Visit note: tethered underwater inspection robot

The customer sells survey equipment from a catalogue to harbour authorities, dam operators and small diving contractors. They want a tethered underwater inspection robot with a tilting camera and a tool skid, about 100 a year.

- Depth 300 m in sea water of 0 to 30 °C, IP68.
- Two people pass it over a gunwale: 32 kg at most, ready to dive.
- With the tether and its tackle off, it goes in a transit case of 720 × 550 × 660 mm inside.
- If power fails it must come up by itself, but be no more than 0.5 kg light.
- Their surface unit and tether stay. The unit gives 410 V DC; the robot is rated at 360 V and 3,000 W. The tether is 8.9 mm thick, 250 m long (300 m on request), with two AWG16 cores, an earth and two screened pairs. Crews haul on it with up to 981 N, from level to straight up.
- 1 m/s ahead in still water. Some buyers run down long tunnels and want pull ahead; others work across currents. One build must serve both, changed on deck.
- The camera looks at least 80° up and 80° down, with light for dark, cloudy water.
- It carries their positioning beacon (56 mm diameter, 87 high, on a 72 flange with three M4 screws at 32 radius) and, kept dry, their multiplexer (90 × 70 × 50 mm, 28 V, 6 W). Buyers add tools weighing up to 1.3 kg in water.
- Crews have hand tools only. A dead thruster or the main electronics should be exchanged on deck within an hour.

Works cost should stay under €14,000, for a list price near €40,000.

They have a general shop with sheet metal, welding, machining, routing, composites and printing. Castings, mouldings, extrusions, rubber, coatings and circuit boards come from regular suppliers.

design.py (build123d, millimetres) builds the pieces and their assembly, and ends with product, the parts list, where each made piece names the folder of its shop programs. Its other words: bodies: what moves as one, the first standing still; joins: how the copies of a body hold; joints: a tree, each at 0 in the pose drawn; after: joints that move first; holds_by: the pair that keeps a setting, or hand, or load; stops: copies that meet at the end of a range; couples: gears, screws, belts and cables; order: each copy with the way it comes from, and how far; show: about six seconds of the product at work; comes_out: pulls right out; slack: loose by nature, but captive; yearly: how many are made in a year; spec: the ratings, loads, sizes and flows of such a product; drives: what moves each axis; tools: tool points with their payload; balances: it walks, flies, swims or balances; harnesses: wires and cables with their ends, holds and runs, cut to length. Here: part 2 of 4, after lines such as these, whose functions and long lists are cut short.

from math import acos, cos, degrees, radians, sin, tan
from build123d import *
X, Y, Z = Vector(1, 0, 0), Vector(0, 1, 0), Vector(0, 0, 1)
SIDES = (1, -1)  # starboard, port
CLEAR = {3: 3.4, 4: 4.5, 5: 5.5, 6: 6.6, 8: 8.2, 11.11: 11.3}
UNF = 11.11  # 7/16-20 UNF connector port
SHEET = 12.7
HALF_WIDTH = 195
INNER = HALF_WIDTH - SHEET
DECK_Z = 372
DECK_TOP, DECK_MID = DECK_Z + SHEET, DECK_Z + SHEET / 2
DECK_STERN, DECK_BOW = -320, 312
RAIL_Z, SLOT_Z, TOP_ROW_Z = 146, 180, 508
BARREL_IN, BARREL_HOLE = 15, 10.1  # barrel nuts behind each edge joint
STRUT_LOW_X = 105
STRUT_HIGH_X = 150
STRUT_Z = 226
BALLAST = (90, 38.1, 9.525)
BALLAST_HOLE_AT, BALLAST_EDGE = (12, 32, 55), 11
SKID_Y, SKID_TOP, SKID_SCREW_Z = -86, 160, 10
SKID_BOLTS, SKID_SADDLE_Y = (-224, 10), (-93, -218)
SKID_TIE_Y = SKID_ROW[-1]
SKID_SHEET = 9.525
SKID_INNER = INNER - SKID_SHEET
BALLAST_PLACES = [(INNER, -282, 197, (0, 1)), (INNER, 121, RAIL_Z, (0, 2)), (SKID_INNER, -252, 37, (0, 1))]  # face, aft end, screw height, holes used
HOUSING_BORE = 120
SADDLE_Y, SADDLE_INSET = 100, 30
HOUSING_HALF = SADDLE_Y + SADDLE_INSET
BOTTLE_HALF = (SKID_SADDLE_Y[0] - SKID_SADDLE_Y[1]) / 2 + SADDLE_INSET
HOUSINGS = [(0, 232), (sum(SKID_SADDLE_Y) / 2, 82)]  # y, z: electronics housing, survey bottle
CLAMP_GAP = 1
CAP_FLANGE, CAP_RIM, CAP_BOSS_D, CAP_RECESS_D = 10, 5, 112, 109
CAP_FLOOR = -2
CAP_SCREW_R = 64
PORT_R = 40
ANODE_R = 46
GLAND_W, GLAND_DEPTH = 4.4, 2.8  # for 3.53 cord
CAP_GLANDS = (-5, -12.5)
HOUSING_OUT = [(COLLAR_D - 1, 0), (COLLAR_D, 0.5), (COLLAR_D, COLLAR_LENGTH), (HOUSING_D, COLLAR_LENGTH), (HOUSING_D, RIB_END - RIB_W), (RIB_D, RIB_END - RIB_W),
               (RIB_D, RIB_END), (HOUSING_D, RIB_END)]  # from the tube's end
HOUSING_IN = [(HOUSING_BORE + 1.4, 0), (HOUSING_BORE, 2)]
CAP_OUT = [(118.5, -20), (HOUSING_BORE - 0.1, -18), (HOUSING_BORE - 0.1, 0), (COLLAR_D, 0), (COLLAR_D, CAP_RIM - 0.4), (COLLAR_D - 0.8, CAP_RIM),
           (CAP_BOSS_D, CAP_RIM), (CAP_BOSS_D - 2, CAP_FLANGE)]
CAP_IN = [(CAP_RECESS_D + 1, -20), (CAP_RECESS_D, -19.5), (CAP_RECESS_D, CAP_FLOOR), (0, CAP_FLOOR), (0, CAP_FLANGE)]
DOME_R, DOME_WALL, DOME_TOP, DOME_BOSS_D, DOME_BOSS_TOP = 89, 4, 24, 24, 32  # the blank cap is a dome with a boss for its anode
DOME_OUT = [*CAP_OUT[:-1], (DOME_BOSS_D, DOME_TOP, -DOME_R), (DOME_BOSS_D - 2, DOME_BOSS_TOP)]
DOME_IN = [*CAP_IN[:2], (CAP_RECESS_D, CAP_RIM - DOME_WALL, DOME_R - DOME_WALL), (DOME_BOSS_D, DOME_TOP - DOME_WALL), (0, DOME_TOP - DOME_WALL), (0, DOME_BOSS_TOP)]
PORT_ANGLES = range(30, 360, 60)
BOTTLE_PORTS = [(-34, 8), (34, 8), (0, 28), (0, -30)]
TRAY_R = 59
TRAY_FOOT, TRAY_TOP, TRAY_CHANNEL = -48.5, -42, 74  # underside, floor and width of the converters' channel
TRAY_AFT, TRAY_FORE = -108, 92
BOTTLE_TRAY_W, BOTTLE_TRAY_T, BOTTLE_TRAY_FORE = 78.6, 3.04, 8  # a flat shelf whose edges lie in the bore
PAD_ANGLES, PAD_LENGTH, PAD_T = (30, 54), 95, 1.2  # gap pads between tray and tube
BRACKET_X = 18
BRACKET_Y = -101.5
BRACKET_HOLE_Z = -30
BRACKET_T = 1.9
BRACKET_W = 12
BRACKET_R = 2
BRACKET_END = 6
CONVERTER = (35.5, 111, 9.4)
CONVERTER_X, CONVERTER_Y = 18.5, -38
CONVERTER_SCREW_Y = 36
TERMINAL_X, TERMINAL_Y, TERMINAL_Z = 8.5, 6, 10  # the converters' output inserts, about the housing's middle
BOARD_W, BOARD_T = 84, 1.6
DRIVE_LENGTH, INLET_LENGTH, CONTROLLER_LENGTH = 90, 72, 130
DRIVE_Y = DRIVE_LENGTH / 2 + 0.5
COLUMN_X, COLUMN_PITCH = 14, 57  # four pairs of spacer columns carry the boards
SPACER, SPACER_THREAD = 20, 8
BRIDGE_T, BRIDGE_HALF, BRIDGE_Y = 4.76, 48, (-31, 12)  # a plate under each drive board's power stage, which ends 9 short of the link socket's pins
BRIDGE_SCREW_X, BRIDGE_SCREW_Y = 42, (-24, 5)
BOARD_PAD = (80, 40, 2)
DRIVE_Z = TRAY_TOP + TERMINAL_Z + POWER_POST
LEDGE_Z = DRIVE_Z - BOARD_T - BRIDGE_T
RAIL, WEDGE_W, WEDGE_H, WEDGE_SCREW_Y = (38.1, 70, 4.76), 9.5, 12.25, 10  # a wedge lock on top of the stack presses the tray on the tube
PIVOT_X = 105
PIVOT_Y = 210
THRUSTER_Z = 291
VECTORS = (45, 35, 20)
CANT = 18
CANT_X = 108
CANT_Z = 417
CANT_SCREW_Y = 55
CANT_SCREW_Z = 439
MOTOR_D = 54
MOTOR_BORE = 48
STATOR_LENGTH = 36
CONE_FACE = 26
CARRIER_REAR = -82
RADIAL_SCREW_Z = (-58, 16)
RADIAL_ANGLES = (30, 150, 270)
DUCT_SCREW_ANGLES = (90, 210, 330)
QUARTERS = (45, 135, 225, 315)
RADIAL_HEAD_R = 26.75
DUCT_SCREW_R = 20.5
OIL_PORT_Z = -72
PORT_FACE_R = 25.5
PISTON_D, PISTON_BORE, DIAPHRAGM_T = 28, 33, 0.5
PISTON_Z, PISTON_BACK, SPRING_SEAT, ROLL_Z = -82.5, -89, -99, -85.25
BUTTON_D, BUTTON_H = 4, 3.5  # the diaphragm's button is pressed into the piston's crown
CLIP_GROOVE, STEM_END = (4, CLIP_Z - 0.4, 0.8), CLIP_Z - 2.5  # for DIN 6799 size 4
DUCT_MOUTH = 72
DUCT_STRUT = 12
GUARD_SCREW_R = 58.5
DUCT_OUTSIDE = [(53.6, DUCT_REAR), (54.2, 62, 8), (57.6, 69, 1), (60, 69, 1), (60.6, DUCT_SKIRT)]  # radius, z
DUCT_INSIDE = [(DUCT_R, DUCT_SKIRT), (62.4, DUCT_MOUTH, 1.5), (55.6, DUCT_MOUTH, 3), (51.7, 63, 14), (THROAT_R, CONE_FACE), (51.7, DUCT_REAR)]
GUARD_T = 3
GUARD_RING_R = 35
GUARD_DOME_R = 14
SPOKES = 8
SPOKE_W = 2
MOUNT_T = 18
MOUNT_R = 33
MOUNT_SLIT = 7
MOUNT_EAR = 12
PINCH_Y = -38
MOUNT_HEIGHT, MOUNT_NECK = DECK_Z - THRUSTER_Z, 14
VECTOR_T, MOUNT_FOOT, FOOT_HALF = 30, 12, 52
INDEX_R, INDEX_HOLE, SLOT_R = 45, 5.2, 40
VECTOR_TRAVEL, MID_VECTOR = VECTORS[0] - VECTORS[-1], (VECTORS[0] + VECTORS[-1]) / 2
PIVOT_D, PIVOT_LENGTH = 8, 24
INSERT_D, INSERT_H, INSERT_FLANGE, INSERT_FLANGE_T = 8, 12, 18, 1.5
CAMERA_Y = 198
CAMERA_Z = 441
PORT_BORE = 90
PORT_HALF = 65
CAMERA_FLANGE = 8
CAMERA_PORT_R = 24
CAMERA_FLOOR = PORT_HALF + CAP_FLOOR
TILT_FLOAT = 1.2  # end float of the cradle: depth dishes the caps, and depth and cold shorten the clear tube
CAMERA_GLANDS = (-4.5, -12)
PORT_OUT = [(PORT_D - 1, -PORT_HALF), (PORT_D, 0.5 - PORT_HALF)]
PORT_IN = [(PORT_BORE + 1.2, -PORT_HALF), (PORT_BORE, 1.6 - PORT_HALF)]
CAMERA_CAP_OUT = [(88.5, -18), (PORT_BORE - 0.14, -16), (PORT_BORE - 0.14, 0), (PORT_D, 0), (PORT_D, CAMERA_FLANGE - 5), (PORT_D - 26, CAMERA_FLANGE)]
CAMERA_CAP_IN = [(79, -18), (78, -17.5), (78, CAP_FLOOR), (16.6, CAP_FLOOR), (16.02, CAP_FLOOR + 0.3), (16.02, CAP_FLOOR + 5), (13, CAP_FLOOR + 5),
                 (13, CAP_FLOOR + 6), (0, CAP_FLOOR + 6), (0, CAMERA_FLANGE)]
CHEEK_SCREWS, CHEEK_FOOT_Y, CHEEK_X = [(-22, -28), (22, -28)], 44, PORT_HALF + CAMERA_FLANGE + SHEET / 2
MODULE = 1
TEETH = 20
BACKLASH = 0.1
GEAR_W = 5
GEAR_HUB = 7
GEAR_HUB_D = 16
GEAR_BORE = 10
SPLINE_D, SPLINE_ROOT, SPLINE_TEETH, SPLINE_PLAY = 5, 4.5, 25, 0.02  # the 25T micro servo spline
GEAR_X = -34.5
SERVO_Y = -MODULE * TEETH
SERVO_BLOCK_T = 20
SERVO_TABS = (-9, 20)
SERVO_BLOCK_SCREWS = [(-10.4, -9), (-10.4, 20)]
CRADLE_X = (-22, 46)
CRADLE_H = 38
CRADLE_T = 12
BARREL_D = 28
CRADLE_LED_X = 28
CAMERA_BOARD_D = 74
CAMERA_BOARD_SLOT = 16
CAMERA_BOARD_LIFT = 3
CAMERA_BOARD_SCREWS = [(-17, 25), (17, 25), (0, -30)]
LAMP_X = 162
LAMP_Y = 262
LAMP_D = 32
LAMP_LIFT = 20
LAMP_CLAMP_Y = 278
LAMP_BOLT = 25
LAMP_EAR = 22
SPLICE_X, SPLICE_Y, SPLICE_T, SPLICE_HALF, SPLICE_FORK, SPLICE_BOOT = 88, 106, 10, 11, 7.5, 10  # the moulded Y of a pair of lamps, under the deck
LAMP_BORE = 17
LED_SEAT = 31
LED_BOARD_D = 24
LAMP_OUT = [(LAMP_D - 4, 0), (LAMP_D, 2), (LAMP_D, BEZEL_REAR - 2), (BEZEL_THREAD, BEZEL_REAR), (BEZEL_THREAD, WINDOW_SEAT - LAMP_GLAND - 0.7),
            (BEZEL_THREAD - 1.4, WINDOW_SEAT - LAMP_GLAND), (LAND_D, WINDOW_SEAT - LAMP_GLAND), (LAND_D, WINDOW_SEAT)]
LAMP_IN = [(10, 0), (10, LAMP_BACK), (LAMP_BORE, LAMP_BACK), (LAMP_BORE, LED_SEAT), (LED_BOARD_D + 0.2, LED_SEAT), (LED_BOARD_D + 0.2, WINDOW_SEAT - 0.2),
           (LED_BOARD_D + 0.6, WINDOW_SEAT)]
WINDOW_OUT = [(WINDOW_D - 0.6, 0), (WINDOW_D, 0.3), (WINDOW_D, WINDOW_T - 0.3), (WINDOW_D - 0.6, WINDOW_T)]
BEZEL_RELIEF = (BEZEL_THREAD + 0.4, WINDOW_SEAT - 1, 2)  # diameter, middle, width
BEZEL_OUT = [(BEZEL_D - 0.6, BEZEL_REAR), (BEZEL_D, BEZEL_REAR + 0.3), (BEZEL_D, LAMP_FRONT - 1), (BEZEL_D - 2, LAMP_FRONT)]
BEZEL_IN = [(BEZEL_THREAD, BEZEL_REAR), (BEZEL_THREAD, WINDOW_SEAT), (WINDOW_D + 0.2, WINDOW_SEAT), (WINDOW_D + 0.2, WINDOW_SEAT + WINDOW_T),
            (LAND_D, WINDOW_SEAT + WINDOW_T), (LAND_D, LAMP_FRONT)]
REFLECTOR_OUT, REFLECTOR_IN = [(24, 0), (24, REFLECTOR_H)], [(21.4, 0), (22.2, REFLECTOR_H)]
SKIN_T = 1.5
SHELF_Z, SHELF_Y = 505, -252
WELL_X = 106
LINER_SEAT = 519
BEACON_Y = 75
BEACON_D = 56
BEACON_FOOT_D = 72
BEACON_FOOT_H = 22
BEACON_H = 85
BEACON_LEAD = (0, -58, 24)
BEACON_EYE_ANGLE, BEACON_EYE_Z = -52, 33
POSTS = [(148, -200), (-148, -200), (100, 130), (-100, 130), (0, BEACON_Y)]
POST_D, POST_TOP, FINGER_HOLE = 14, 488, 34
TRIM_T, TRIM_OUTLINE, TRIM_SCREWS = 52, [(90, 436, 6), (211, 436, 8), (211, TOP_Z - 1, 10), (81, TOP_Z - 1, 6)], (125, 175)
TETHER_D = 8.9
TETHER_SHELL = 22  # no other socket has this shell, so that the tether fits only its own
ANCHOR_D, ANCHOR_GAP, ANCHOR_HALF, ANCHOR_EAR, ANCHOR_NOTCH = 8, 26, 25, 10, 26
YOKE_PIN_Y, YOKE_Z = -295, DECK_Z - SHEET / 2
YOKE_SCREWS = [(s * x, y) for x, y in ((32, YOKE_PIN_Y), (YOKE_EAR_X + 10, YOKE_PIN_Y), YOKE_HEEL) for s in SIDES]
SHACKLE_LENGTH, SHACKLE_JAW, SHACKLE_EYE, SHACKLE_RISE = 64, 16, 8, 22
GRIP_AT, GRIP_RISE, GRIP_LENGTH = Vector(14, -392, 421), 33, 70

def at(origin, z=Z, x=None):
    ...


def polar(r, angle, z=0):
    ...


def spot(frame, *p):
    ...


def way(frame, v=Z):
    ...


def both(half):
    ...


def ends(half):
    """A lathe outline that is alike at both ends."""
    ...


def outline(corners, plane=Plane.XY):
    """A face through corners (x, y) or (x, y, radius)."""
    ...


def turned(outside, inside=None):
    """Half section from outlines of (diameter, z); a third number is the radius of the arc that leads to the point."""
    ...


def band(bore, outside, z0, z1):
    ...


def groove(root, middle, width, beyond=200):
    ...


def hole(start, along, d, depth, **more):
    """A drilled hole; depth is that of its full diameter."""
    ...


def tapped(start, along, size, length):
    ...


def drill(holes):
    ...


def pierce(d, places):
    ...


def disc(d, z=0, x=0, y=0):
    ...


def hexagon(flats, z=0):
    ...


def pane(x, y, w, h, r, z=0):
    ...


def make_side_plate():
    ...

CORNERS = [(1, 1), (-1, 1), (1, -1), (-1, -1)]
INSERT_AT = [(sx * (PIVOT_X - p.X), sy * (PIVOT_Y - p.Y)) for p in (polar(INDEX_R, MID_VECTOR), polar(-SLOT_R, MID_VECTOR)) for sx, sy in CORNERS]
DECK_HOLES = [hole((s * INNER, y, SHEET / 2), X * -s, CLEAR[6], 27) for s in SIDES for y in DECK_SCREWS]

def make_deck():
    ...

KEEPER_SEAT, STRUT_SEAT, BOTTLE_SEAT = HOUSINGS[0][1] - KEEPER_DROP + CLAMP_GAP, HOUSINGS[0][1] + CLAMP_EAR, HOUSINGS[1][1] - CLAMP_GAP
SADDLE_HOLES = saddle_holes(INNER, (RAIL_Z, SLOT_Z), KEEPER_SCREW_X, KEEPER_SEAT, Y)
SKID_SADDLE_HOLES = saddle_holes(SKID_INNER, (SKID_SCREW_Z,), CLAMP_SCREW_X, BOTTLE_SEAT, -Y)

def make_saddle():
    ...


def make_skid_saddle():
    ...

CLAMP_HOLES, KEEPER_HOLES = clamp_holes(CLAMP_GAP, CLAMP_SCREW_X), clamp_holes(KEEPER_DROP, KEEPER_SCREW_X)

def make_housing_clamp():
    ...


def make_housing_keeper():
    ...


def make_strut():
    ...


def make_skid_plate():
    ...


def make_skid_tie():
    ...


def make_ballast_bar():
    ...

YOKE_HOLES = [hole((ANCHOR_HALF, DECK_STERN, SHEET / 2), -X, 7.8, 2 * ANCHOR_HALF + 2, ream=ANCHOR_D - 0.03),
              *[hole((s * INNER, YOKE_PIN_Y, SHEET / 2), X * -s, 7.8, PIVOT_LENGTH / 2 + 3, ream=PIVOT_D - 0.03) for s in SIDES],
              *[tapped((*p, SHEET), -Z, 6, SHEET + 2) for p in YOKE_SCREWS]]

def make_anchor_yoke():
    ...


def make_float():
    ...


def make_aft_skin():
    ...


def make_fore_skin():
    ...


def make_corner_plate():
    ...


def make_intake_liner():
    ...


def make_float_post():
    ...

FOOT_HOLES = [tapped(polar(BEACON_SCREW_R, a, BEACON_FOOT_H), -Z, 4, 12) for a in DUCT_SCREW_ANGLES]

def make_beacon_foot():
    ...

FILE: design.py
def make_duct():
    with BuildPart() as duct:
        revolve(outline(DUCT_OUTSIDE + DUCT_INSIDE, Plane.XZ), Axis.Z)  # the nozzle's thick lip is cored out from behind
        for a in QUARTERS:
            extrude(Rot(Z=a) * pane(39.2, 0, 27.4, 3.2, 0, CONE_FACE), DUCT_STRUT, taper=2)
            loft([Rot(Z=a) * pane(57.6, 0, 7.4, w, 0, z) for w, z in ((5.6, DUCT_MOUTH - 10), (6, DUCT_MOUTH - 2.5))])
        top = CONE_FACE + DUCT_STRUT
        revolve(turned([(MOTOR_D, CONE_FACE), (MOTOR_D - 0.6, top)], [(33.1, CONE_FACE), (33.2, CONE_FACE + 3), (47.8, CONE_FACE + 3), (48.4, top)]), Axis.Z)
        pierce(CLEAR[3], [polar(DUCT_SCREW_R, a) for a in DUCT_SCREW_ANGLES])
        pierce(2.4, [polar(GUARD_SCREW_R, a) for a in QUARTERS])
    return duct.part


def make_guard():
    with BuildPart() as guard:
        for k in range(SPOKES):
            extrude(Rot(Z=360 * k / SPOKES) * pane(35.5, 0, 46, SPOKE_W, 0), GUARD_T, taper=2)
        ring_d = 2 * GUARD_RING_R
        revolve(turned([(ring_d + SPOKE_W, 0), (ring_d + SPOKE_W - 0.2, GUARD_T)], [(ring_d - SPOKE_W, 0), (ring_d - SPOKE_W + 0.2, GUARD_T)]), Axis.Z)
        for a in QUARTERS:
            extrude(Rot(Z=a) * disc(7, 0, GUARD_SCREW_R), GUARD_T, taper=2)
        for r, mode in ((GUARD_DOME_R, Mode.ADD), (GUARD_DOME_R - 2, Mode.SUBTRACT)):
            revolve(turned([(2 * r, 0), (4, r - 1, -r - 0.1)]), Axis.Z, mode=mode)
        pierce(3.1, [polar(GUARD_SCREW_R, a) for a in QUARTERS])
    return guard.part


PINCH_HOLE = hole((MOUNT_EAR, PINCH_Y, 0), -X, CLEAR[4], 2 * MOUNT_EAR + 3)
PIVOT_HOLE = hole((0, MOUNT_HEIGHT, 0), -Y, PIVOT_D - 0.1, PIVOT_LENGTH / 2)
CANT_FRAME = at((CANT_X, 0, CANT_Z), (sin(radians(CANT)), 0, -cos(radians(CANT))), Y)
CANTED_MOUNT_HOLES = [PINCH_HOLE, *[tapped(spot(CANT_FRAME.inverse(), INNER, s * CANT_SCREW_Y, CANT_SCREW_Z), way(CANT_FRAME.inverse(), -X), 6, 17.3)
                                    for s in SIDES]]


def motor_clamp(arm):
    """A slit ring for the motor tube, on an arm."""
    with BuildSketch() as face:
        Circle(MOUNT_R)
        add(outline(arm))
        add(pane(0, PINCH_Y + 6, 2 * MOUNT_EAR, 26, 2))
        fillet([v for v in face.vertices() if abs(Vector(v).length - MOUNT_R) < 0.01 and abs(v.Y) > 1], 3.5)
        Circle(MOTOR_D / 2, mode=Mode.SUBTRACT)
        add(pane(0, PINCH_Y, MOUNT_SLIT, 30, 0), mode=Mode.SUBTRACT)
    return face.sketch


VECTOR_TEE = both([(MOUNT_NECK / 2, 20), (MOUNT_NECK / 2, MOUNT_HEIGHT - MOUNT_FOOT, 12), (FOOT_HALF, MOUNT_HEIGHT - MOUNT_FOOT), (FOOT_HALF, MOUNT_HEIGHT)])


def vector_mount_holes(hand):
    index = [polar(INDEX_R, a - MID_VECTOR) for a in VECTORS]
    return [PINCH_HOLE, PIVOT_HOLE, *[hole((p.X, MOUNT_HEIGHT, hand * p.Y), -Y, INDEX_HOLE, MOUNT_FOOT + 2) for p in index]]


def vector_slot():
    swing = VECTOR_TRAVEL - degrees((CLEAR[5] - 5.1) / SLOT_R)
    with BuildSketch() as slot:
        SlotArc(Edge.make_three_point_arc(*[polar(-SLOT_R, k * swing / 2) for k in (-1, 0, 1)]), CLEAR[5])
    return slot.sketch


def vector_mount(hand):
    with BuildPart() as mount:
        extrude(motor_clamp(VECTOR_TEE), VECTOR_T / 2, both=True)
        extrude(at(Y * MOUNT_HEIGHT, Y, X) * vector_slot(), MOUNT_FOOT, dir=-Y, mode=Mode.SUBTRACT)
        drill(vector_mount_holes(hand))
    return mount.part


def make_vector_mount():
    return vector_mount(1)


def make_mirrored_vector_mount():
    return vector_mount(-1)


CANTED_FORK = both([(10, 4), (CANT_SCREW_Y + 7, 56, 14), (CANT_SCREW_Y + 7, 82), (CANT_SCREW_Y - 7, 82), (CANT_SCREW_Y - 7, 60, 8), (22, 35, 10)])


def make_canted_mount():
    with BuildPart() as mount:
        extrude(motor_clamp(CANTED_FORK), MOUNT_T / 2, both=True)
        split(bisect_by=Plane(Vector(CANTED_MOUNT_HOLES[1]["at"]), z_dir=Vector(CANTED_MOUNT_HOLES[1]["along"])))
        drill(CANTED_MOUNT_HOLES)
    return mount.part


# ---- Housings

CAP_SCREW_AT = [polar(CAP_SCREW_R, a) for a in range(0, 360, 60)]
CAP_PORTS = [*[tuple(polar(PORT_R, a))[:2] for a in PORT_ANGLES], (0, 0)]
FLANGE_HOLES = [hole(p + Z * CAP_RIM, -Z, CLEAR[4], CAP_RIM + 2) for p in CAP_SCREW_AT]
BRACKET_HOLES = [tapped((s * BRACKET_X, BRACKET_HOLE_Z, CAP_FLOOR), Z, 4, 7.3) for s in SIDES]
ANODE_HOLES = [tapped(p, -Z, 4, 7.3) for p in ((ANODE_R, 0, CAP_FLANGE), (0, 0, DOME_BOSS_TOP))]
EARTH_HOLE = tapped((-17, 22, CAP_FLOOR), Z, 4, 7.8)
JACKING_HOLES = [tapped(polar(CAP_SCREW_R, a, CAP_RIM), -Z, 4, CAP_RIM + 1.5) for a in PORT_ANGLES[::2]]  # three M4 screws lift the cap off


def port_holes(places, threaded):
    """Connectors stand in plain holes, so that each is aimed before its nut is tightened; vents and the depth sensor are screwed in."""
    return [tapped((*p, CAP_FLANGE), -Z, UNF, 15) if k in threaded else hole((*p, CAP_FLANGE), -Z, CLEAR[UNF], 15) for k, p in enumerate(places)]


CONNECTOR_CAP_HOLES = [*FLANGE_HOLES, *JACKING_HOLES, ANODE_HOLES[0], EARTH_HOLE, *port_holes(CAP_PORTS, (4,)), *BRACKET_HOLES]
BOTTLE_CAP_HOLES = [*FLANGE_HOLES, *JACKING_HOLES, *port_holes(BOTTLE_PORTS, (2, 3)), *BRACKET_HOLES]
BLANK_CAP_HOLES = [*FLANGE_HOLES, *JACKING_HOLES, ANODE_HOLES[1]]


def housing_holes(half):
    return [tapped(p + Z * (s * half), Z * -s, 4, 8.2) for s in SIDES for p in CAP_SCREW_AT]


def pressure_tube(half):
    with BuildPart() as tube:
        revolve(turned(*[ends([(d, z - half) for d, z in side]) for side in (HOUSING_OUT, HOUSING_IN)]), Axis.Z)
        drill(housing_holes(half))
    return tube.part


def make_housing_tube():
    return pressure_tube(HOUSING_HALF)


def make_bottle_tube():
    return pressure_tube(BOTTLE_HALF)


def end_cap(holes, outside=CAP_OUT, inside=CAP_IN, bore=HOUSING_BORE, glands=CAP_GLANDS):
    with BuildPart() as cap:
        revolve(turned(outside, inside), Axis.Z)
        for z in glands:
            groove(bore - 2 * GLAND_DEPTH, z, GLAND_W)
        drill(holes)
    return cap.part


def make_connector_cap():
    return end_cap(CONNECTOR_CAP_HOLES)


def make_bottle_cap():
    return end_cap(BOTTLE_CAP_HOLES)


def make_blank_cap():
    return end_cap(BLANK_CAP_HOLES, DOME_OUT, DOME_IN)


def columns(*rows, about=0):
    """Where the spacer columns of those rows stand, counted from aft, on a piece whose middle lies at y = about."""
    return [(s * COLUMN_X, (row - 1.5) * COLUMN_PITCH - about) for row in rows for s in SIDES]


INLET_Y, CONTROLLER_Y = -COLUMN_PITCH, COLUMN_PITCH / 2
DRIVE_PLACES = [Rot(Z=a) * Pos(Y=-DRIVE_Y) for a in (0, 180)]  # end to end, each with its sockets toward its own cap
DRIVE_COLUMNS = columns(0, 1, about=-DRIVE_Y)
POWER_POST_AT = [(CONVERTER_X - s * TERMINAL_X, DRIVE_Y - TERMINAL_Y) for s in SIDES]  # plus and minus on a drive board
CONVERTER_SCREW_AT = [(sx * CONVERTER_X, sy * CONVERTER_SCREW_Y) for sx, sy in CORNERS]
BRIDGE_HOLES = [*[hole((s * BRIDGE_SCREW_X, y, BRIDGE_T), -Z, CLEAR[3], BRIDGE_T + 1, countersink=6.9) for y in BRIDGE_SCREW_Y for s in SIDES],
                *[tapped((*p, BRIDGE_T), -Z, 3, BRIDGE_T + 1.2) for p in DRIVE_COLUMNS]]
BOTTLE_TRAY_HOLES = [*[tapped((s * BRACKET_X, BRACKET_Y, TRAY_TOP), -Z, 4, 8) for s in SIDES],
                     *[tapped((x, CONVERTER_Y + y, TRAY_TOP), -Z, 3, 8) for x, y in CONVERTER_SCREW_AT]]
TRAY_EARTH = tapped((BRIDGE_SCREW_X, TRAY_FORE, LEDGE_Z - 5), -Y, 4, 7.8)
TRAY_HOLES = [*BOTTLE_TRAY_HOLES, TRAY_EARTH, *[tapped(spot(place, *h["at"][:2], LEDGE_Z), -Z, 3, 6.2) for place in DRIVE_PLACES for h in BRIDGE_HOLES[:4]]]
RAIL_HOLES = [hole((*p, RAIL[2]), -Z, CLEAR[3], RAIL[2] + 1) for p in [*columns(1, 2), *[(0, s * WEDGE_SCREW_Y) for s in SIDES]]]


def tray_section():
    """A channel for the converters between two curved lands, which pass the heat through gap pads to the wetted tube."""
    with BuildSketch(Plane.XZ) as section:
        Circle(TRAY_R)
        add(outline(both([(TRAY_R, TRAY_FOOT), (TRAY_R, LEDGE_Z), (TRAY_CHANNEL / 2, LEDGE_Z), (TRAY_CHANNEL / 2, TRAY_TOP)])), mode=Mode.INTERSECT)
        fillet(section.vertices(), 0.5)
    return section.sketch


def make_tray():
    with BuildPart() as tray:
        extrude(Pos(Y=TRAY_AFT) * tray_section(), TRAY_FORE - TRAY_AFT, dir=Y)
        drill(TRAY_HOLES)
    return tray.part


def shelf_outline():
    return pane(0, (TRAY_AFT + BOTTLE_TRAY_FORE) / 2, BOTTLE_TRAY_W, BOTTLE_TRAY_FORE - TRAY_AFT, 4, TRAY_TOP - BOTTLE_TRAY_T)


def make_bottle_tray():
    with BuildPart() as tray:
        extrude(shelf_outline(), BOTTLE_TRAY_T)
        drill(BOTTLE_TRAY_HOLES)
    return tray.part


def bridge_outline():
    """A lug reaches out to each spacer column."""
    (outer, inner), (aft, fore) = BRIDGE_Y, (DRIVE_COLUMNS[0][1] - 4.5, DRIVE_COLUMNS[2][1] + 4.5)
    near, far = COLUMN_X - 4.5, COLUMN_X + 4.5
    return outline(both([(near, outer, 2), (near, aft, 3), (far, aft, 3), (far, outer, 2), (BRIDGE_HALF, outer, 3), (BRIDGE_HALF, inner, 3),
                         (far, inner, 2), (far, fore, 3), (near, fore, 3), (near, inner, 2)]))


def make_heat_bridge():
    with BuildPart() as bridge:
        extrude(bridge_outline(), BRIDGE_T)
        drill(BRIDGE_HOLES)
    return bridge.part


def make_wedge_rail():
    with BuildPart() as rail:
        extrude(pane(0, 0, *RAIL[:2], 0), RAIL[2])
        drill(RAIL_HOLES)
    return rail.part


BRACKET_REACH, BRACKET_RISE = HOUSING_HALF + CAP_FLOOR + BRACKET_Y, BRACKET_HOLE_Z - TRAY_TOP


def make_tray_bracket():
    long, high = BRACKET_REACH + BRACKET_END, BRACKET_RISE + BRACKET_END
    with BuildPart() as bracket:
        extrude(outline([(0, 0, BRACKET_R + BRACKET_T), (long, 0), (long, BRACKET_T), (BRACKET_T, BRACKET_T, BRACKET_R), (BRACKET_T, high), (0, high)], Plane.YZ),
                BRACKET_W / 2, both=True)
        drill([hole((0, BRACKET_REACH, 0), Z, CLEAR[4], 5), hole((0, 0, BRACKET_RISE), Y, CLEAR[4], 5)])
    return bracket.part


def stack_board(length, spacers, posts=()):
    with BuildPart() as board:
        extrude(pane(0, 0, BOARD_W, length, 3), BOARD_T)
        pierce(3.2, spacers)
        if posts:
            pierce(4.3, posts)
    return board.part


def make_drive_board():
    return stack_board(DRIVE_LENGTH, DRIVE_COLUMNS, POWER_POST_AT)


def make_inlet_board():
    return stack_board(INLET_LENGTH, columns(0, 1, about=INLET_Y))


def make_controller_board():
    return stack_board(CONTROLLER_LENGTH, columns(1, 2, 3, about=CONTROLLER_Y))


# ---- Camera

CHEEK_TAPS = [tapped((*p, CAMERA_FLANGE), -Z, 4, 5.7) for p in CHEEK_SCREWS]
BOARD_CAP_HOLES = [*CHEEK_TAPS, tapped((0, CAMERA_PORT_R, CAMERA_FLANGE), -Z, 10, 12.5), *[tapped((*p, CAP_FLOOR), Z, 3, 6.3) for p in CAMERA_BOARD_SCREWS]]
SERVO_CAP_HOLES = [*CHEEK_TAPS, tapped((0, CAMERA_PORT_R, CAMERA_FLANGE), -Z, UNF, 13), *[tapped((-y, z, CAP_FLOOR), Z, 3, 6.3) for y, z in SERVO_BLOCK_SCREWS]]
CHEEK_HOLES = [tapped((s * CHEEK_FOOT_Y, DECK_TOP - CAMERA_Z, SHEET / 2), Y, 5, 14) for s in SIDES]
CRADLE_HOLES = [hole((CRADLE_X[0], 0, 0), X, 7.8, 13, ream=8), hole((CRADLE_X[1], 0, 0), -X, 7.8, 14, ream=8), tapped((0, CRADLE_H / 2, 0), -Y, 4, 7.5)]

WHEEL_HOLES = [tapped((0, GEAR_HUB_D / 2, GEAR_W + GEAR_HUB / 2), -Y, 3, 4.5)]


def make_camera_tube():
    with BuildPart() as tube:
        revolve(turned(ends(PORT_OUT), ends(PORT_IN)), Axis.Z)
    return tube.part


def make_camera_board_cap():
    return end_cap(BOARD_CAP_HOLES, CAMERA_CAP_OUT, CAMERA_CAP_IN, PORT_BORE, CAMERA_GLANDS)


def make_camera_servo_cap():
    return end_cap(SERVO_CAP_HOLES, CAMERA_CAP_OUT, CAMERA_CAP_IN, PORT_BORE, CAMERA_GLANDS)


def make_camera_cheek():
    foot = DECK_TOP - CAMERA_Z
    with BuildPart() as cheek:
        extrude(outline(both([(CHEEK_FOOT_Y + 8, foot), (CHEEK_FOOT_Y + 8, foot + 18, 6), (30, -18, 10)])), SHEET)
        pierce(CLEAR[4], CHEEK_SCREWS)
        drill(CHEEK_HOLES)
    return cheek.part


def make_cradle():
    half = CRADLE_H / 2
    with BuildPart() as cradle:
        extrude(outline([(CRADLE_X[0], -half, 8), (CRADLE_X[1], -half, 12), (CRADLE_X[1], half, 12), (CRADLE_X[0], half, 8)]), CRADLE_T / 2, both=True)
        pierce(BARREL_D + 0.1, [(0, 0)])
        pierce(LAMP_BORE, [(CRADLE_LED_X, 0)])
        drill(CRADLE_HOLES)
    return cradle.part


def stub_outline(start):
    """From the knurled end that is pressed into the cradle to the journal."""
    step, shoulder = min(start + 16, CAMERA_FLOOR - 13), CAMERA_FLOOR - TILT_FLOAT / 2
    return [(7.4, start - 7), (8.06, start - 6.2), (8.06, start), (9.98, start), (9.98, step - 1), (9.6, step), (9.6, shoulder), (7.98, shoulder),
            (7.98, CAMERA_FLOOR + 4.5), (7, CAMERA_FLOOR + 5)]


def make_drive_stub():
    with BuildPart() as stub:
        revolve(turned(stub_outline(-CRADLE_X[0])), Axis.Z)
    return stub.part


def make_idle_stub():
    with BuildPart() as stub:
        revolve(turned(stub_outline(CRADLE_X[1])), Axis.Z)
    return stub.part


def spur_teeth():
    pitch_r = MODULE * TEETH / 2
    base_r, root_r, tip_r = pitch_r * cos(radians(20)), pitch_r - 1.25 * MODULE, pitch_r + MODULE
    involute = lambda r: degrees(tan(acos(base_r / r)) - acos(base_r / r))
    half = lambda r: 90 / TEETH - degrees(BACKLASH / 2 / pitch_r) + involute(pitch_r) - involute(r)
    radii = [base_r + (tip_r - base_r) * k / 4 for k in range(5)]
    with BuildSketch() as teeth:
        with BuildLine():
            for k in range(TEETH):
                a = 360 * k / TEETH
                for s in SIDES:
                    Spline([polar(r, a + s * half(r)) for r in radii])
                    Line(polar(root_r, a + s * half(base_r)), polar(base_r, a + s * half(base_r)))
                CenterArc((0, 0), tip_r, a - half(tip_r), 2 * half(tip_r))
                CenterArc((0, 0), root_r, a + half(base_r), 360 / TEETH - 2 * half(base_r))
        make_face()
    return teeth.sketch


def make_tilt_gear():
    with BuildPart() as gear:
        extrude(spur_teeth(), GEAR_W)
        extrude(disc(GEAR_HUB_D), GEAR_W + GEAR_HUB)
        pierce(GEAR_BORE, [(0, 0)])
        drill(WHEEL_HOLES)
    return gear.part


def spline_corners(play=0):
    return [tuple(polar((d - play) / 2, 180 * k / SPLINE_TEETH))[:2] for k, d in enumerate([SPLINE_D, SPLINE_ROOT] * SPLINE_TEETH)]


def make_servo_gear():
    with BuildPart() as gear:
        extrude(spur_teeth(), GEAR_W)
        extrude(outline(spline_corners()), GEAR_W, mode=Mode.SUBTRACT)
    return gear.part


def make_servo_block():
    with BuildPart() as block:
        extrude(pane(-16.3, 5.5, 19.4, 37, 2), SERVO_BLOCK_T)
        extrude(pane(SERVO_Y - 1, 5.5, 14.4, 23.4, 0), SERVO_BLOCK_T, mode=Mode.SUBTRACT)
        pierce(CLEAR[3], SERVO_BLOCK_SCREWS)
        pierce(1.8, [(SERVO_Y, z) for z in SERVO_TABS])
    return block.part


def make_camera_board():
    with BuildPart() as board:
        extrude(disc(CAMERA_BOARD_D), BOARD_T)
        extrude(pane(0, 30, CAMERA_BOARD_SLOT, 60 + CAMERA_BOARD_SLOT, 7), BOARD_T, mode=Mode.SUBTRACT)
        pierce(3.2, CAMERA_BOARD_SCREWS)
    return board.part


# ---- Lamps

def make_lamp_body():
    with BuildPart() as body:
        revolve(turned(LAMP_OUT, LAMP_IN), Axis.Z)
    return body.part


def make_lamp_bezel():
    with BuildPart() as bezel:
        revolve(turned(BEZEL_OUT, BEZEL_IN), Axis.Z)
        groove(*BEZEL_RELIEF, beyond=24)
    return bezel.part


def make_lamp_window():
    with BuildPart() as window:
        revolve(turned(WINDOW_OUT), Axis.Z)
    return window.part


def make_lamp_reflector():
    with BuildPart() as reflector:
        revolve(turned(REFLECTOR_OUT, REFLECTOR_IN), Axis.Z)
    return reflector.part


def make_led_board():
    with BuildPart() as board:
        extrude(disc(LED_BOARD_D), BOARD_T)
    return board.part


LAMP_CLAMP_HOLES = [hole((LAMP_BOLT, LAMP_EAR - LAMP_LIFT, 0), -Y, CLEAR[5], LAMP_EAR + 3)]


def make_lamp_clamp():
    with BuildPart() as clamp:
        with BuildSketch() as face:
            Circle(LAMP_LIFT - 0.5)
            add(outline([(-10, -LAMP_LIFT), (LAMP_BOLT + 6, -LAMP_LIFT), (LAMP_BOLT + 6, LAMP_EAR - LAMP_LIFT), (-10, LAMP_EAR - LAMP_LIFT)]))
            fillet([v for v in face.vertices() if abs(Vector(v).length - LAMP_LIFT + 0.5) < 0.01], 1.7)
            Circle(LAMP_D / 2, mode=Mode.SUBTRACT)
            add(pane(LAMP_BOLT, -7, 30, 4, 0), mode=Mode.SUBTRACT)
        extrude(amount=SHEET / 2, both=True)
        drill(LAMP_CLAMP_HOLES)
    return clamp.part


# ---- Bought parts

KEYS = {3: 2.5, 4: 3, 5: 4, 6: 5, 8: 6}
CAP_HEADS = {3: 5.5, 4: 7, 5: 8.5, 6: 10, 8: 13}
BUTTON_HEADS = {3: (5.7, 1.65, 2), 4: (7.6, 2.2, 2.5), 5: (9.5, 2.75, 3), 6: (10.5, 3.3, 4), 8: (14, 4.4, 5)}
FLATS = {3: 5.5, 4: 7, 5: 8, 6: 10, 8: 13, 10: 13, UNF: 16}


def lathed(outside, inside=None):
    with BuildPart() as part:
        revolve(turned(outside, inside), Axis.Z)
    return part.part


def ring(bore, outside, height):
    return lathed([(outside, 0), (outside, height)], [(bore, 0), (bore, height)])


def screw(d, length, head, key):
    with BuildPart() as part:
        revolve(turned([(0.8 * d, -length), (d, 0.1 * d - length), *head]), Axis.Z)
        extrude(hexagon(key, head[-1][1]), -0.4 * d, mode=Mode.SUBTRACT)
    return part.part


def cap_screw(d, length):
    return screw(d, length, [(d, 0), (CAP_HEADS[d], 0), (CAP_HEADS[d], d)], KEYS[d])


def button_screw(d, length):
    across, high, key = BUTTON_HEADS[d]
    return screw(d, length, [(d, 0), (across, 0), (across, 0.15 * high), (1.2 * key, high, -0.6 * across)], key)


def sunk_screw(length):
    return screw(3, length, [(3, -1.86), (6.72, 0)], 2)


def tapping_screw(d, length):
    return lathed([(0.2 * d, -length), (d, 0.8 * d - length), (d, 0), (1.9 * d, 0), (1.9 * d, 0.45 * d), (1.25 * d, 0.8 * d)])


def dowel(d, length):
    return lathed([(0.8 * d, 0), (d, 0.1 * d), (d, length - 0.1 * d), (0.8 * d, length)])


def nut(d, height, collar=0):
    with BuildPart() as part:
        extrude(hexagon(FLATS[d]), height)
        if collar:
            extrude(disc(0.9 * FLATS[d]), height + collar)
        pierce(d, [(0, 0)])
    return part.part


def o_ring(bore, cord):
    with BuildPart() as part:
        Torus((bore + cord) / 2, cord / 2)
    return part.part


def make_barrel_nut():
    with BuildPart() as part:
        Cylinder(5, SHEET - 0.7, rotation=(0, 90, 0))
        pierce(6, [(0, 0)])
    return part.part


def make_deck_insert():
    return lathed([(INSERT_D, -INSERT_H), (INSERT_D, -INSERT_FLANGE_T), (INSERT_FLANGE, -INSERT_FLANGE_T), (INSERT_FLANGE, 0)], [(5, -INSERT_H), (5, 0)])


def standoff(d, length, male):
    with BuildPart() as part:
        extrude(hexagon(FLATS[d]), length)
        extrude(disc(d), -male)
        extrude(disc(d, length), -SPACER_THREAD, mode=Mode.SUBTRACT)
    return part.part


def make_stator():
    return lathed([(44, -3), (44, 0), (MOTOR_BORE - 0.06, 0), (MOTOR_BORE - 0.06, STATOR_LENGTH - 3), (44, STATOR_LENGTH - 3), (44, STATOR_LENGTH + 1)],
                  [(27, -3), (27, STATOR_LENGTH + 1)])


def make_diaphragm():
    """It covers the piston's crown, runs down its skirt, rolls through half a turn and comes back up the bore to its clamped rim."""
    inner, outer, t, rim = PISTON_D / 2, PISTON_BORE / 2, DIAPHRAGM_T, CARRIER_REAR - 0.1
    middle, roll = (inner + outer) / 2, (outer - inner) / 2
    with BuildPart() as diaphragm:
        with BuildSketch(Plane.XZ):
            with BuildLine():
                Polyline((inner, ROLL_Z), (inner, PISTON_Z), (0, PISTON_Z), (0, PISTON_Z + t), (inner + t, PISTON_Z + t), (inner + t, ROLL_Z))
                Polyline((outer, ROLL_Z), (outer, rim), (19.4, rim), (19.4, rim + 1.2), (outer - t, rim + 1.2), (outer - t, ROLL_Z))
                for r in (roll, roll - t):
                    CenterArc((middle, ROLL_Z), r, 180, 180)
            make_face()
        revolve(axis=Axis.Z)
        extrude(disc(BUTTON_D + 0.3, PISTON_Z), 0.5 - BUTTON_H)
    return diaphragm.part


def make_stem_clip():
    with BuildPart() as clip:
        revolve(band(CLIP_GROOVE[0], 9, 0, 0.7), Axis.Z)
        extrude(pane(-3, 0, 6, 3.3, 0), 0.7, mode=Mode.SUBTRACT)
    return clip.part


def fitting(thread, stem, flats, collar, body):
    """A sealed fitting: stem, hexagon with its face O-ring, and moulded body."""
    with BuildPart() as part:
        extrude(disc(thread), -stem)
        extrude(hexagon(flats), collar)
        revolve(turned(body), Axis.Z)
    return part.part


def make_elbow_penetrator():
    """An adjustable stud: it is aimed first, and its lock nut then presses the O-ring on the face."""
    with BuildPart() as elbow:
        revolve(turned([(10, -PENETRATOR_STEM), (10, 6.5), (13, 6.5), (13, PENETRATOR_H - 1), (11, PENETRATOR_H)]), Axis.Z)
        revolve(at(Z * ELBOW_Z, X) * turned([(11.5, 0), (11.5, 10), (9.5, ELBOW_BOOT)]), Axis(Z * ELBOW_Z, X))
    return elbow.part


PENETRATOR_STEM = 7
PENETRATOR_H = 20
ELBOW_Z = 13
ELBOW_BOOT = 20
BULKHEAD_STEM, SENSOR_STEM = 19, 12.7
PLUG_Z = 30
PLUG_BOOT = 30
TETHER_PLUG_H = 52


def make_tether_socket():
    with BuildPart() as socket:
        add(fitting(UNF, BULKHEAD_STEM, 24, 6, [(TETHER_SHELL, 6), (TETHER_SHELL, 19.4), (TETHER_SHELL - 1.2, 20)]))
        extrude(disc(3.2, 20, 0, TETHER_SHELL / 2 - 4), -8, mode=Mode.SUBTRACT)  # for the plug's guide pin
    return socket.part


def make_tether_plug():
    with BuildPart() as plug:
        revolve(turned([(TETHER_SHELL + 5, 8), (TETHER_SHELL + 5, 26), (20, 28), (20, 38), (13, TETHER_PLUG_H)],
                       [(TETHER_SHELL, 8), (TETHER_SHELL, 20), (0, 20), (0, TETHER_PLUG_H)]), Axis.Z)
        extrude(disc(3, 20, 0, TETHER_SHELL / 2 - 4), -7)
    return plug.part


SPLICE_ENDS = [Vector(-SPLICE_HALF - SPLICE_BOOT, 0, SPLICE_T / 2), *[Vector(SPLICE_HALF + SPLICE_BOOT, s * SPLICE_FORK, SPLICE_T / 2) for s in SIDES]]


def make_lamp_splice():
    """One cable goes in and two come out, each through a boot of its own."""
    with BuildPart() as splice:
        extrude(outline([(-SPLICE_HALF, -6, 1), (0, -12.5, 6), (SPLICE_HALF, -12.5), (SPLICE_HALF, 12.5), (0, 12.5, 6), (-SPLICE_HALF, 6, 1)]), SPLICE_T)
        for tip in SPLICE_ENDS:
            inward = -X if tip.X > 0 else X
            revolve(at(tip, inward) * turned([(7.5, 0), (9, SPLICE_BOOT)]), Axis(tip, inward))
        pierce(CLEAR[4], [(SPLICE_HALF / 2, 0)])
    return splice.part


def make_plug(boot=PLUG_BOOT):
    with BuildPart() as plug:
        revolve(turned([(20, 8), (20, 21), (17, 22), (17, 37), (13, 39)], [(15.5, 8), (15.5, 20), (0, 20), (0, 39)]), Axis.Z)
        revolve(at((0, 0, PLUG_Z), X) * turned([(13, 0), (13, boot - 14), (9.5, boot)]), Axis((0, 0, PLUG_Z), X))
    return plug.part


OUTPUT_AT = [(sx * TERMINAL_X, sy * TERMINAL_Y - CONVERTER_Y) for sx, sy in CORNERS]  # like poles lie crosswise, so that a board fits from either end


def make_converter():
    with BuildPart() as brick:
        extrude(pane(0, 0, *CONVERTER[:2], 1), CONVERTER[2])
        for x, y in OUTPUT_AT:
            extrude(disc(9, 0, x, y), TERMINAL_Z)
            extrude(disc(4, TERMINAL_Z, x, y), -7.5, mode=Mode.SUBTRACT)
        pierce(CLEAR[3], [(0, s * CONVERTER_SCREW_Y) for s in SIDES])
    return brick.part


def make_tray_pad():
    with BuildPart() as pad:
        with BuildSketch(Plane.XZ):
            Circle(TRAY_R + PAD_T)
            Circle(TRAY_R, mode=Mode.SUBTRACT)
            Polygon((0, 0), *[polar(2 * TRAY_R, -a) for a in reversed(PAD_ANGLES)], align=None, mode=Mode.INTERSECT)
        extrude(amount=PAD_LENGTH / 2, both=True)
    return pad.part


def make_board_pad():
    with BuildPart() as pad:
        extrude(pane(0, 0, *BOARD_PAD[:2], 0), BOARD_PAD[2])
    return pad.part


def make_wedge_lock():
    """Its screw, which a long key reaches from the fore mouth, draws the two outer wedges up the ramps of the middle one. Drawn tight and in one"""
    half, rise = RAIL[1] / 2, WEDGE_H - WEDGE_W
    with BuildPart() as lock:
        extrude(outline(both([(22, 0), (22 - rise, rise), (half, rise), (half, WEDGE_H), (22 - WEDGE_H, WEDGE_H), (22 - WEDGE_W, WEDGE_W)]), Plane.YZ),
                WEDGE_W / 2, both=True)
        add(at((0, half, 6.5), Y) * cap_screw(4, 5))
        for s in SIDES:
            extrude(disc(3, 0, 0, s * WEDGE_SCREW_Y), 4.2, mode=Mode.SUBTRACT)
    return lock.part


def make_multiplexer():
    with BuildPart() as box:
        extrude(pane(0, 0, 70, 90, 3), CONVERTER[2])
        extrude(pane(0, 0, 70, 60, 3), 50)
        pierce(CLEAR[3], CONVERTER_SCREW_AT)
    return box.part


def make_servo_case():
    with BuildPart() as case:
        extrude(pane(0, 5.5, 12, 23, 1, 0.5), 27.5)
        extrude(pane(0, 5.5, 11, 34, 1, SERVO_BLOCK_T), 1.5)
        pierce(2.4, [(0, z) for z in SERVO_TABS])
        extrude(disc(5.1, 22), 6, mode=Mode.SUBTRACT)
    return case.part


def make_servo_output():
    """The gear slides on the spline, and the screw holds it against the spline's end."""
    foot, seat, top = 22, CAMERA_FLOOR + GEAR_X, 33.3
    with BuildPart() as output:
        extrude(disc(SPLINE_D - SPLINE_PLAY, foot), seat - foot)
        extrude(Rot(Z=180 / TEETH) * outline(spline_corners(SPLINE_PLAY), Plane.XY.offset(seat)), top - seat)
        extrude(disc(3, top), -7.3, mode=Mode.SUBTRACT)
    return output.part


def make_beacon():
    with BuildPart() as beacon:
        revolve(turned([(BEACON_FOOT_D, 0), (BEACON_FOOT_D, 6), (BEACON_D, 6), (BEACON_D, 52), (48, 56), (48, 72), (BEACON_D, 75), (BEACON_D, BEACON_H - 3),
                        (BEACON_D - 6, BEACON_H, -3), (26, BEACON_H), (24, BEACON_H + 1.5)]), Axis.Z)
        eye = polar(1, BEACON_EYE_ANGLE)  # its depth port
        revolve(at(Z * BEACON_EYE_Z, eye) * turned([(13, 0), (13, BEACON_D / 2 + 1), (9, BEACON_D / 2 + 2.5)]), Axis(Z * BEACON_EYE_Z, eye))
        revolve(at(BEACON_LEAD, Y) * turned([(9, 0), (13, 14), (20, 16), (20, 38)]), Axis(BEACON_LEAD, Y))
        pierce(CLEAR[4], [h["at"] for h in FOOT_HOLES])
    return beacon.part


def make_shackle():
    leg = (SHACKLE_JAW + SHACKLE_EYE) / 2
    with BuildPart() as shackle:
        with BuildLine(Plane.YZ) as bow:
            FilletPolyline((-4, leg), (-SHACKLE_LENGTH, leg), (-SHACKLE_LENGTH, -leg), (-4, -leg), radius=leg - 0.5)
        sweep(at((0, -4, leg), Y) * disc(7.6), bow.line)
        for s in SIDES:
            extrude(disc(17, s * SHACKLE_JAW / 2), s * SHACKLE_EYE)
        pierce(8.4, [(0, 0)])
    return shackle.part


ANCHOR_AT = Vector(0, DECK_STERN, YOKE_Z)
SHACKLE = Pos(ANCHOR_AT) * Rot(X=-SHACKLE_RISE) * Pos(Y=ANCHOR_D)
GRIP_WAY = Vector(0, -cos(radians(GRIP_RISE)), sin(radians(GRIP_RISE)))


def make_tether_grip():
    eye = spot(SHACKLE, 0, -SHACKLE_LENGTH - 2.6, 0) - GRIP_AT
    start, end = eye + way(SHACKLE, Y * -8), GRIP_WAY * 30 - Z * 6
    with BuildPart() as grip:
        with Locations(eye):
            Torus(8, 1.5, rotation=(-SHACKLE_RISE, 0, 0))
        extrude(at(start, end - start) * disc(2.6), (end - start).length)
        revolve(at((0, 0, 0), GRIP_WAY) * turned([(14, 0), (14, 40), (11, GRIP_LENGTH)]), Axis((0, 0, 0), GRIP_WAY))
        extrude(at((0, 0, 0), GRIP_WAY) * disc(TETHER_D), GRIP_LENGTH, mode=Mode.SUBTRACT)
    return grip.part


# ---- Places

def level_frame(sx, sy):
    axis = Vector(-sx * sin(radians(VECTORS[0])), sy * cos(radians(VECTORS[0])), 0)
    return at((sx * PIVOT_X, sy * PIVOT_Y, THRUSTER_Z), axis, Z.cross(axis))


def facing(origin, axis):
    """z along axis, y up."""
    return at(origin, axis, Z.cross(axis))


def over(h, lift=0):
    """Where a screw's head lies that goes into hole h from lift above its mouth."""
    return at(Vector(h["at"]) - Vector(h["along"]) * lift, -Vector(h["along"]))


def barrel(h):
    return at(Vector(h["at"]) + Vector(h["along"]) * BARREL_IN, -Vector(h["along"]), Z)


def upright(side, outer, thickness=SHEET):
    """A plate along the keel whose outer face is at that half width."""
    return facing(X * (outer - thickness if side > 0 else -outer), X)


THRUSTERS = [*[level_frame(*c) for c in CORNERS], CANT_FRAME, Rot(Z=180) * CANT_FRAME]
THRUSTER_NAMES = ["fore starboard", "fore port", "aft starboard", "aft port", "vertical starboard", "vertical port"]
RIGHT_HANDED, LEFT_HANDED = (0, 3, 4), (1, 2, 5)
MOUNTS = [*[t * Rot(Y=0 if sx == sy else 180) for t, (sx, sy) in zip(THRUSTERS, CORNERS)], *THRUSTERS[4:]]
MOTOR_PORTS = [t * at((0, -PORT_FACE_R, OIL_PORT_Z), -Y, X * (1 if k == 5 else -1)) for k, t in enumerate(THRUSTERS)]
RADIAL_SCREWS = [t * at(polar(RADIAL_HEAD_R, a, z), polar(1, a)) for t in THRUSTERS for z in RADIAL_SCREW_Z for a in RADIAL_ANGLES]
FOOT_SCREWS = [at((*p, DECK_Z - MOUNT_FOOT), -Z) for p in INSERT_AT]  # four lock screws, then four slot screws
DECK = Pos(Z=DECK_Z)
SADDLES = [facing(Y * (s * SADDLE_Y + SHEET / 2), -Y) for s in SIDES]
SKID_SADDLES = [facing(Y * (y + SHEET / 2), -Y) for y in SKID_SADDLE_Y]
KEEPERS = [Pos(Z=HOUSINGS[0][1]) * place * Rot(Z=180) for place in SADDLES]
CLAMPS = [Pos(Z=HOUSINGS[1][1]) * place for place in SKID_SADDLES]
YOKE = Pos(Z=DECK_Z - SHEET)
EDGE_JOINTS = [*[(DECK, h) for h in DECK_HOLES], *[(p, h) for p in SADDLES for h in SADDLE_HOLES[:4]],
               *[(p, h) for p in SKID_SADDLES for h in SKID_SADDLE_HOLES[:2]]]
CLAMP_JOINTS = [*[(p, h) for p in SADDLES for h in SADDLE_HOLES[4:]], *[(p, h) for p in SKID_SADDLES for h in SKID_SADDLE_HOLES[2:]]]
STRUT_NUTS = [at((sx * x, sy * SADDLE_Y, z), up) for x, z, up in ((STRUT_LOW_X, STRUT_SEAT, Z), (STRUT_HIGH_X, DECK_Z, -Z),
                                                                  (STRUT_LOW_X, HOUSINGS[0][1] + CLAMP_GAP, -Z), (STRUT_HIGH_X, DECK_TOP, Z)) for sx, sy in CORNERS]
WASHERED = {  # where each M6 screw's washer lies on the plastic
    "Frame screw": [p * over(h, SKID_SHEET if h in SKID_SADDLE_HOLES else SHEET) for p, h in EDGE_JOINTS],
    "Clamp screw": [p * over(h) for places, holes in ((KEEPERS, KEEPER_HOLES), (CLAMPS, CLAMP_HOLES)) for p in places for h in holes],
    "Tie screw": [at((s * INNER, SKID_TIE_Y, SKID_SCREW_Z), X * s) for s in SIDES],
    "Skid bolt": [at((s * HALF_WIDTH, y, RAIL_Z), X * s) for s in SIDES for y in SKID_BOLTS],
    "Ballast screw": [at((s * (HALF_WIDTH if x == INNER else INNER), y + BALLAST_HOLE_AT[k], z), X * s)
                      for x, y, z, used in BALLAST_PLACES for s in SIDES for k in used],
    "Post screw": [at((*p, DECK_Z), -Z) for p in POSTS],
    "Trim screw": [at((s * INNER, y, TOP_ROW_Z), X * -s) for s in SIDES for y in TRIM_SCREWS],
    "Fork screw": [at((sx * HALF_WIDTH, sy * CANT_SCREW_Y, CANT_SCREW_Z), X * sx) for sx in SIDES for sy in SIDES],
    "Anchor bolt": [Pos(*p, DECK_TOP) for p in YOKE_SCREWS]}
ON_WASHER = Pos(Z=1.6)
HULLS = [Pos(0, y, z) for y, z in HOUSINGS]
CHASSIS = [HULLS[0], HULLS[1] * Pos(Y=HOUSING_HALF - BOTTLE_HALF)]  # both trays hang alike on their aft caps
TRAYS = [c * Pos(Z=TRAY_TOP) for c in CHASSIS]
CAPS = [h * facing(Y * (s * half), Y * s) for h, half in zip(HULLS, (HOUSING_HALF, BOTTLE_HALF)) for s in (-1, 1)]  # aft and fore of each housing
MODULES = [t * Pos(Y=CONVERTER_Y) for t in TRAYS]
CONVERTERS = [MODULES[0] * Pos(X=s * CONVERTER_X) for s in SIDES]
TRAY_PADS = [HULLS[0] * Pos(Y=TRAY_AFT + (n + 0.5) * (TRAY_FORE - TRAY_AFT) / 2) * Rot(Z=a) for n in (0, 1) for a in (0, 180)]
BRIDGES = [HULLS[0] * Pos(Z=LEDGE_Z) * place for place in DRIVE_PLACES]
LEVELS = [HULLS[0] * Pos(Z=DRIVE_Z + k * (SPACER + BOARD_T)) for k in range(4)]  # drive boards, inlet board, controller, wedge rail
DRIVE_BOARDS = [LEVELS[0] * place for place in DRIVE_PLACES]
POWER_POSTS = [board * Pos(*p) for board in DRIVE_BOARDS for p in POWER_POST_AT]
SPACERS = [level * Pos(*p, BOARD_T) for level, rows in zip(LEVELS, ((0, 1, 2, 3), (1, 2, 3), (1, 2))) for p in columns(*rows)]
SHIMS = [level * Pos(*p, z) for level, z, rows in ((LEVELS[0], -BOARD_T, (0, 1, 2, 3)), (LEVELS[1], 0, (2, 3))) for p in columns(*rows)]
EARTHS = [CAPS[0] * over(EARTH_HOLE), CAPS[1] * over(EARTH_HOLE), HULLS[0] * over(TRAY_EARTH)]
BONDED = FLANGE_HOLES[::3]  # serrated washers under these screws bite through the anodising: cap and tube share earth and anode


def port(cap, place, turn):
    return CAPS[cap] * Pos(*place, CAP_FLANGE) * Rot(Z=turn)


SOCKETS = {"fore starboard": port(1, CAP_PORTS[3], 210), "fore port": port(1, CAP_PORTS[5], 330), "aft starboard": port(0, CAP_PORTS[5], 330),
           "aft port": port(0, CAP_PORTS[3], 210),
           "vertical starboard": port(0, CAP_PORTS[1], 90), "vertical port": port(1, CAP_PORTS[1], 90), "starboard lamps": port(1, CAP_PORTS[2], 100),
           "port lamps": port(1, CAP_PORTS[0], 80),
           "camera": port(1, CAP_PORTS[6], 120), "beacon": port(0, CAP_PORTS[0], 90), "survey": port(0, CAP_PORTS[2], 200), "bottle": port(2, BOTTLE_PORTS[0], 270),
           "spare": port(2, BOTTLE_PORTS[1], 270), "tether": port(0, CAP_PORTS[6], 0)}
DEPTH_PORT = port(1, CAP_PORTS[4], 0)
CAMERA = Pos(0, CAMERA_Y, CAMERA_Z)
CAMERA_AXES = [CAMERA * facing((0, 0, 0), X * s) for s in SIDES]
CAMERA_CAPS = [a * Pos(Z=PORT_HALF) for a in CAMERA_AXES]
CAMERA_PORTS = [c * Pos(0, CAMERA_PORT_R, CAMERA_FLANGE) * Rot(Z=205) for c in CAMERA_CAPS]
ELBOWS = MOTOR_PORTS[4:] + CAMERA_PORTS[:1]
CAMERA_BOARD = CAMERA * facing(X * (CAMERA_FLOOR - CAMERA_BOARD_LIFT), -X)
CRADLE = CAMERA * facing((0, 0, 0), -Y)
SERVO_BLOCK = CAMERA_AXES[0] * Pos(Z=-CAMERA_FLOOR)
SERVO = SERVO_BLOCK * Pos(X=SERVO_Y)
TILT_GEAR = CAMERA_AXES[0] * Pos(Z=GEAR_X)
SERVO_GEAR = TILT_GEAR * Pos(X=SERVO_Y) * Rot(Z=180 / TEETH)
VENTS = [port(0, CAP_PORTS[4], 0), port(2, BOTTLE_PORTS[2], 0), port(2, BOTTLE_PORTS[3], 0), CAMERA_PORTS[1]]
LAMP_AT = [(sx, up, Vector(sx * LAMP_X, 0, DECK_MID + up * (SHEET / 2 + LAMP_LIFT))) for sx in SIDES for up in (1, -1)]
LAMPS = [facing(p + Y * LAMP_Y, Y) for _, _, p in LAMP_AT]
LAMP_CLAMPS = [at(p + Y * LAMP_CLAMP_Y, Y * (sx * up), X * -sx) for sx, up, p in LAMP_AT]
LAMP_PORTS = [lamp * Rot(X=180) for lamp in LAMPS]
LED_BOARDS = [*[lamp * Pos(Z=LED_SEAT) for lamp in LAMPS], CAMERA * facing((CRADLE_LED_X, CRADLE_T / 2, 0), Y)]
BEACON = Pos(0, BEACON_Y, POST_TOP + BEACON_FOOT_H)
SHACKLE_HALF = SHACKLE_JAW / 2 + SHACKLE_EYE
SPLICES = [at((s * SPLICE_X, SPLICE_Y, DECK_Z), -Z, X * s) for s in SIDES]
ANODES = [cap * over(h) for cap, h in zip(CAPS[1::2], ANODE_HOLES)]


def copies(piece, places, inner=Pos()):
    return [place * inner * piece for place in places]


if __name__ == "__main__":
    assembly = Compound(children=[
        DECK * make_deck(),  # Deck-1
        *copies(make_side_plate(), [upright(s, HALF_WIDTH) for s in SIDES]),  # Side plate
        *copies(make_saddle(), SADDLES),  # Saddle
        *copies(make_skid_saddle(), SKID_SADDLES),  # Skid saddle
        *copies(make_housing_keeper(), KEEPERS),  # Housing keeper
        *copies(make_housing_clamp(), CLAMPS),  # Housing clamp
        *copies(ring(6.4, 12, 1.6), sum(WASHERED.values(), [])),  # Frame washer
        *copies(button_screw(6, 35), WASHERED["Frame screw"], ON_WASHER),  # Frame screw
        *copies(cap_screw(6, 45), WASHERED["Clamp screw"], ON_WASHER),  # Clamp screw
        *copies(make_barrel_nut(), [p * barrel(h) for p, h in EDGE_JOINTS + CLAMP_JOINTS]),  # Barrel nut

        *copies(make_strut(), [at((sx * STRUT_LOW_X, sy * SADDLE_Y, STRUT_Z), Z, X * sx) for sx, sy in CORNERS]),  # Strut
        *copies(nut(5, 4.7), STRUT_NUTS[:8]),  # Strut nut
        *copies(nut(5, 4.7, 1.5), STRUT_NUTS[8:]),  # Strut lock nut
        *copies(make_skid_plate(), [upright(s, INNER, SKID_SHEET) for s in SIDES]),  # Skid plate
        at((0, SKID_TIE_Y, SKID_SCREW_Z), X) * make_skid_tie(),  # Skid tie-1
        *copies(button_screw(6, 30), WASHERED["Tie screw"], ON_WASHER),  # Tie screw
        *copies(button_screw(6, 35), WASHERED["Skid bolt"], ON_WASHER),  # Skid bolt
        *copies(nut(6, 5.2, 1.8), [at((s * SKID_INNER, y, RAIL_Z), X * -s) for s in SIDES for y in SKID_BOLTS]),  # Skid nut
        *copies(make_ballast_bar(), [Pos(0, y, z) * upright(s, x, BALLAST[2]) for x, y, z, _ in BALLAST_PLACES for s in SIDES]),  # Ballast bar
        *copies(button_screw(6, 22), WASHERED["Ballast screw"], ON_WASHER),  # Ballast screw
        YOKE * make_anchor_yoke(),  # Anchor yoke-1
        YOKE * over(YOKE_HOLES[0], -2 * ANCHOR_HALF) * dowel(ANCHOR_D, 2 * ANCHOR_HALF),  # Anchor pin-1
        *copies(dowel(PIVOT_D, PIVOT_LENGTH), [YOKE * over(h, -PIVOT_LENGTH / 2 - 2) for h in YOKE_HOLES[1:3]]),  # Yoke pin
        *copies(button_screw(6, 25), WASHERED["Anchor bolt"], ON_WASHER),  # Anchor bolt
        SHACKLE * make_shackle(),  # Shackle-1
        SHACKLE * Pos(Z=SHACKLE_HALF) * button_screw(8, 45),  # Shackle bolt-1
        SHACKLE * at(Z * -SHACKLE_HALF, -Z) * nut(8, 6.8, 2.4),  # Shackle nut-1
        Pos(GRIP_AT) * make_tether_grip(),  # Tether grip-1

        Pos() * make_float(),  # Float-1
        Pos() * make_aft_skin(),  # Aft skin-1
        Pos() * make_fore_skin(),  # Fore skin-1
        *copies(make_corner_plate(), [Pos(Z=SHELF_Z), Pos(Z=SHELF_Z + SKIN_T) * Rot(Y=180)]),  # Corner plate
        *copies(make_intake_liner(), [Rot(Z=a) * Pos(WELL_X, 0, LINER_SEAT) for a in (0, 180)]),  # Intake liner
        *copies(make_float_post(), [Pos(*p, DECK_TOP) for p in POSTS]),  # Float post
        *copies(button_screw(6, 30), WASHERED["Post screw"], ON_WASHER),  # Post screw
        *copies(ring(6.4, 28, 1.5), [Pos(*p, POST_TOP) for p in POSTS[:4]]),  # Float washer
        *copies(button_screw(6, 16), [Pos(*p, POST_TOP + 1.5) for p in POSTS[:4]]),  # Float screw
        Pos(0, BEACON_Y, POST_TOP) * make_beacon_foot(),  # Beacon foot-1
        Pos(0, BEACON_Y, POST_TOP + 10) * cap_screw(6, 25),  # Foot screw-1
        BEACON * make_beacon(),  # Beacon-1
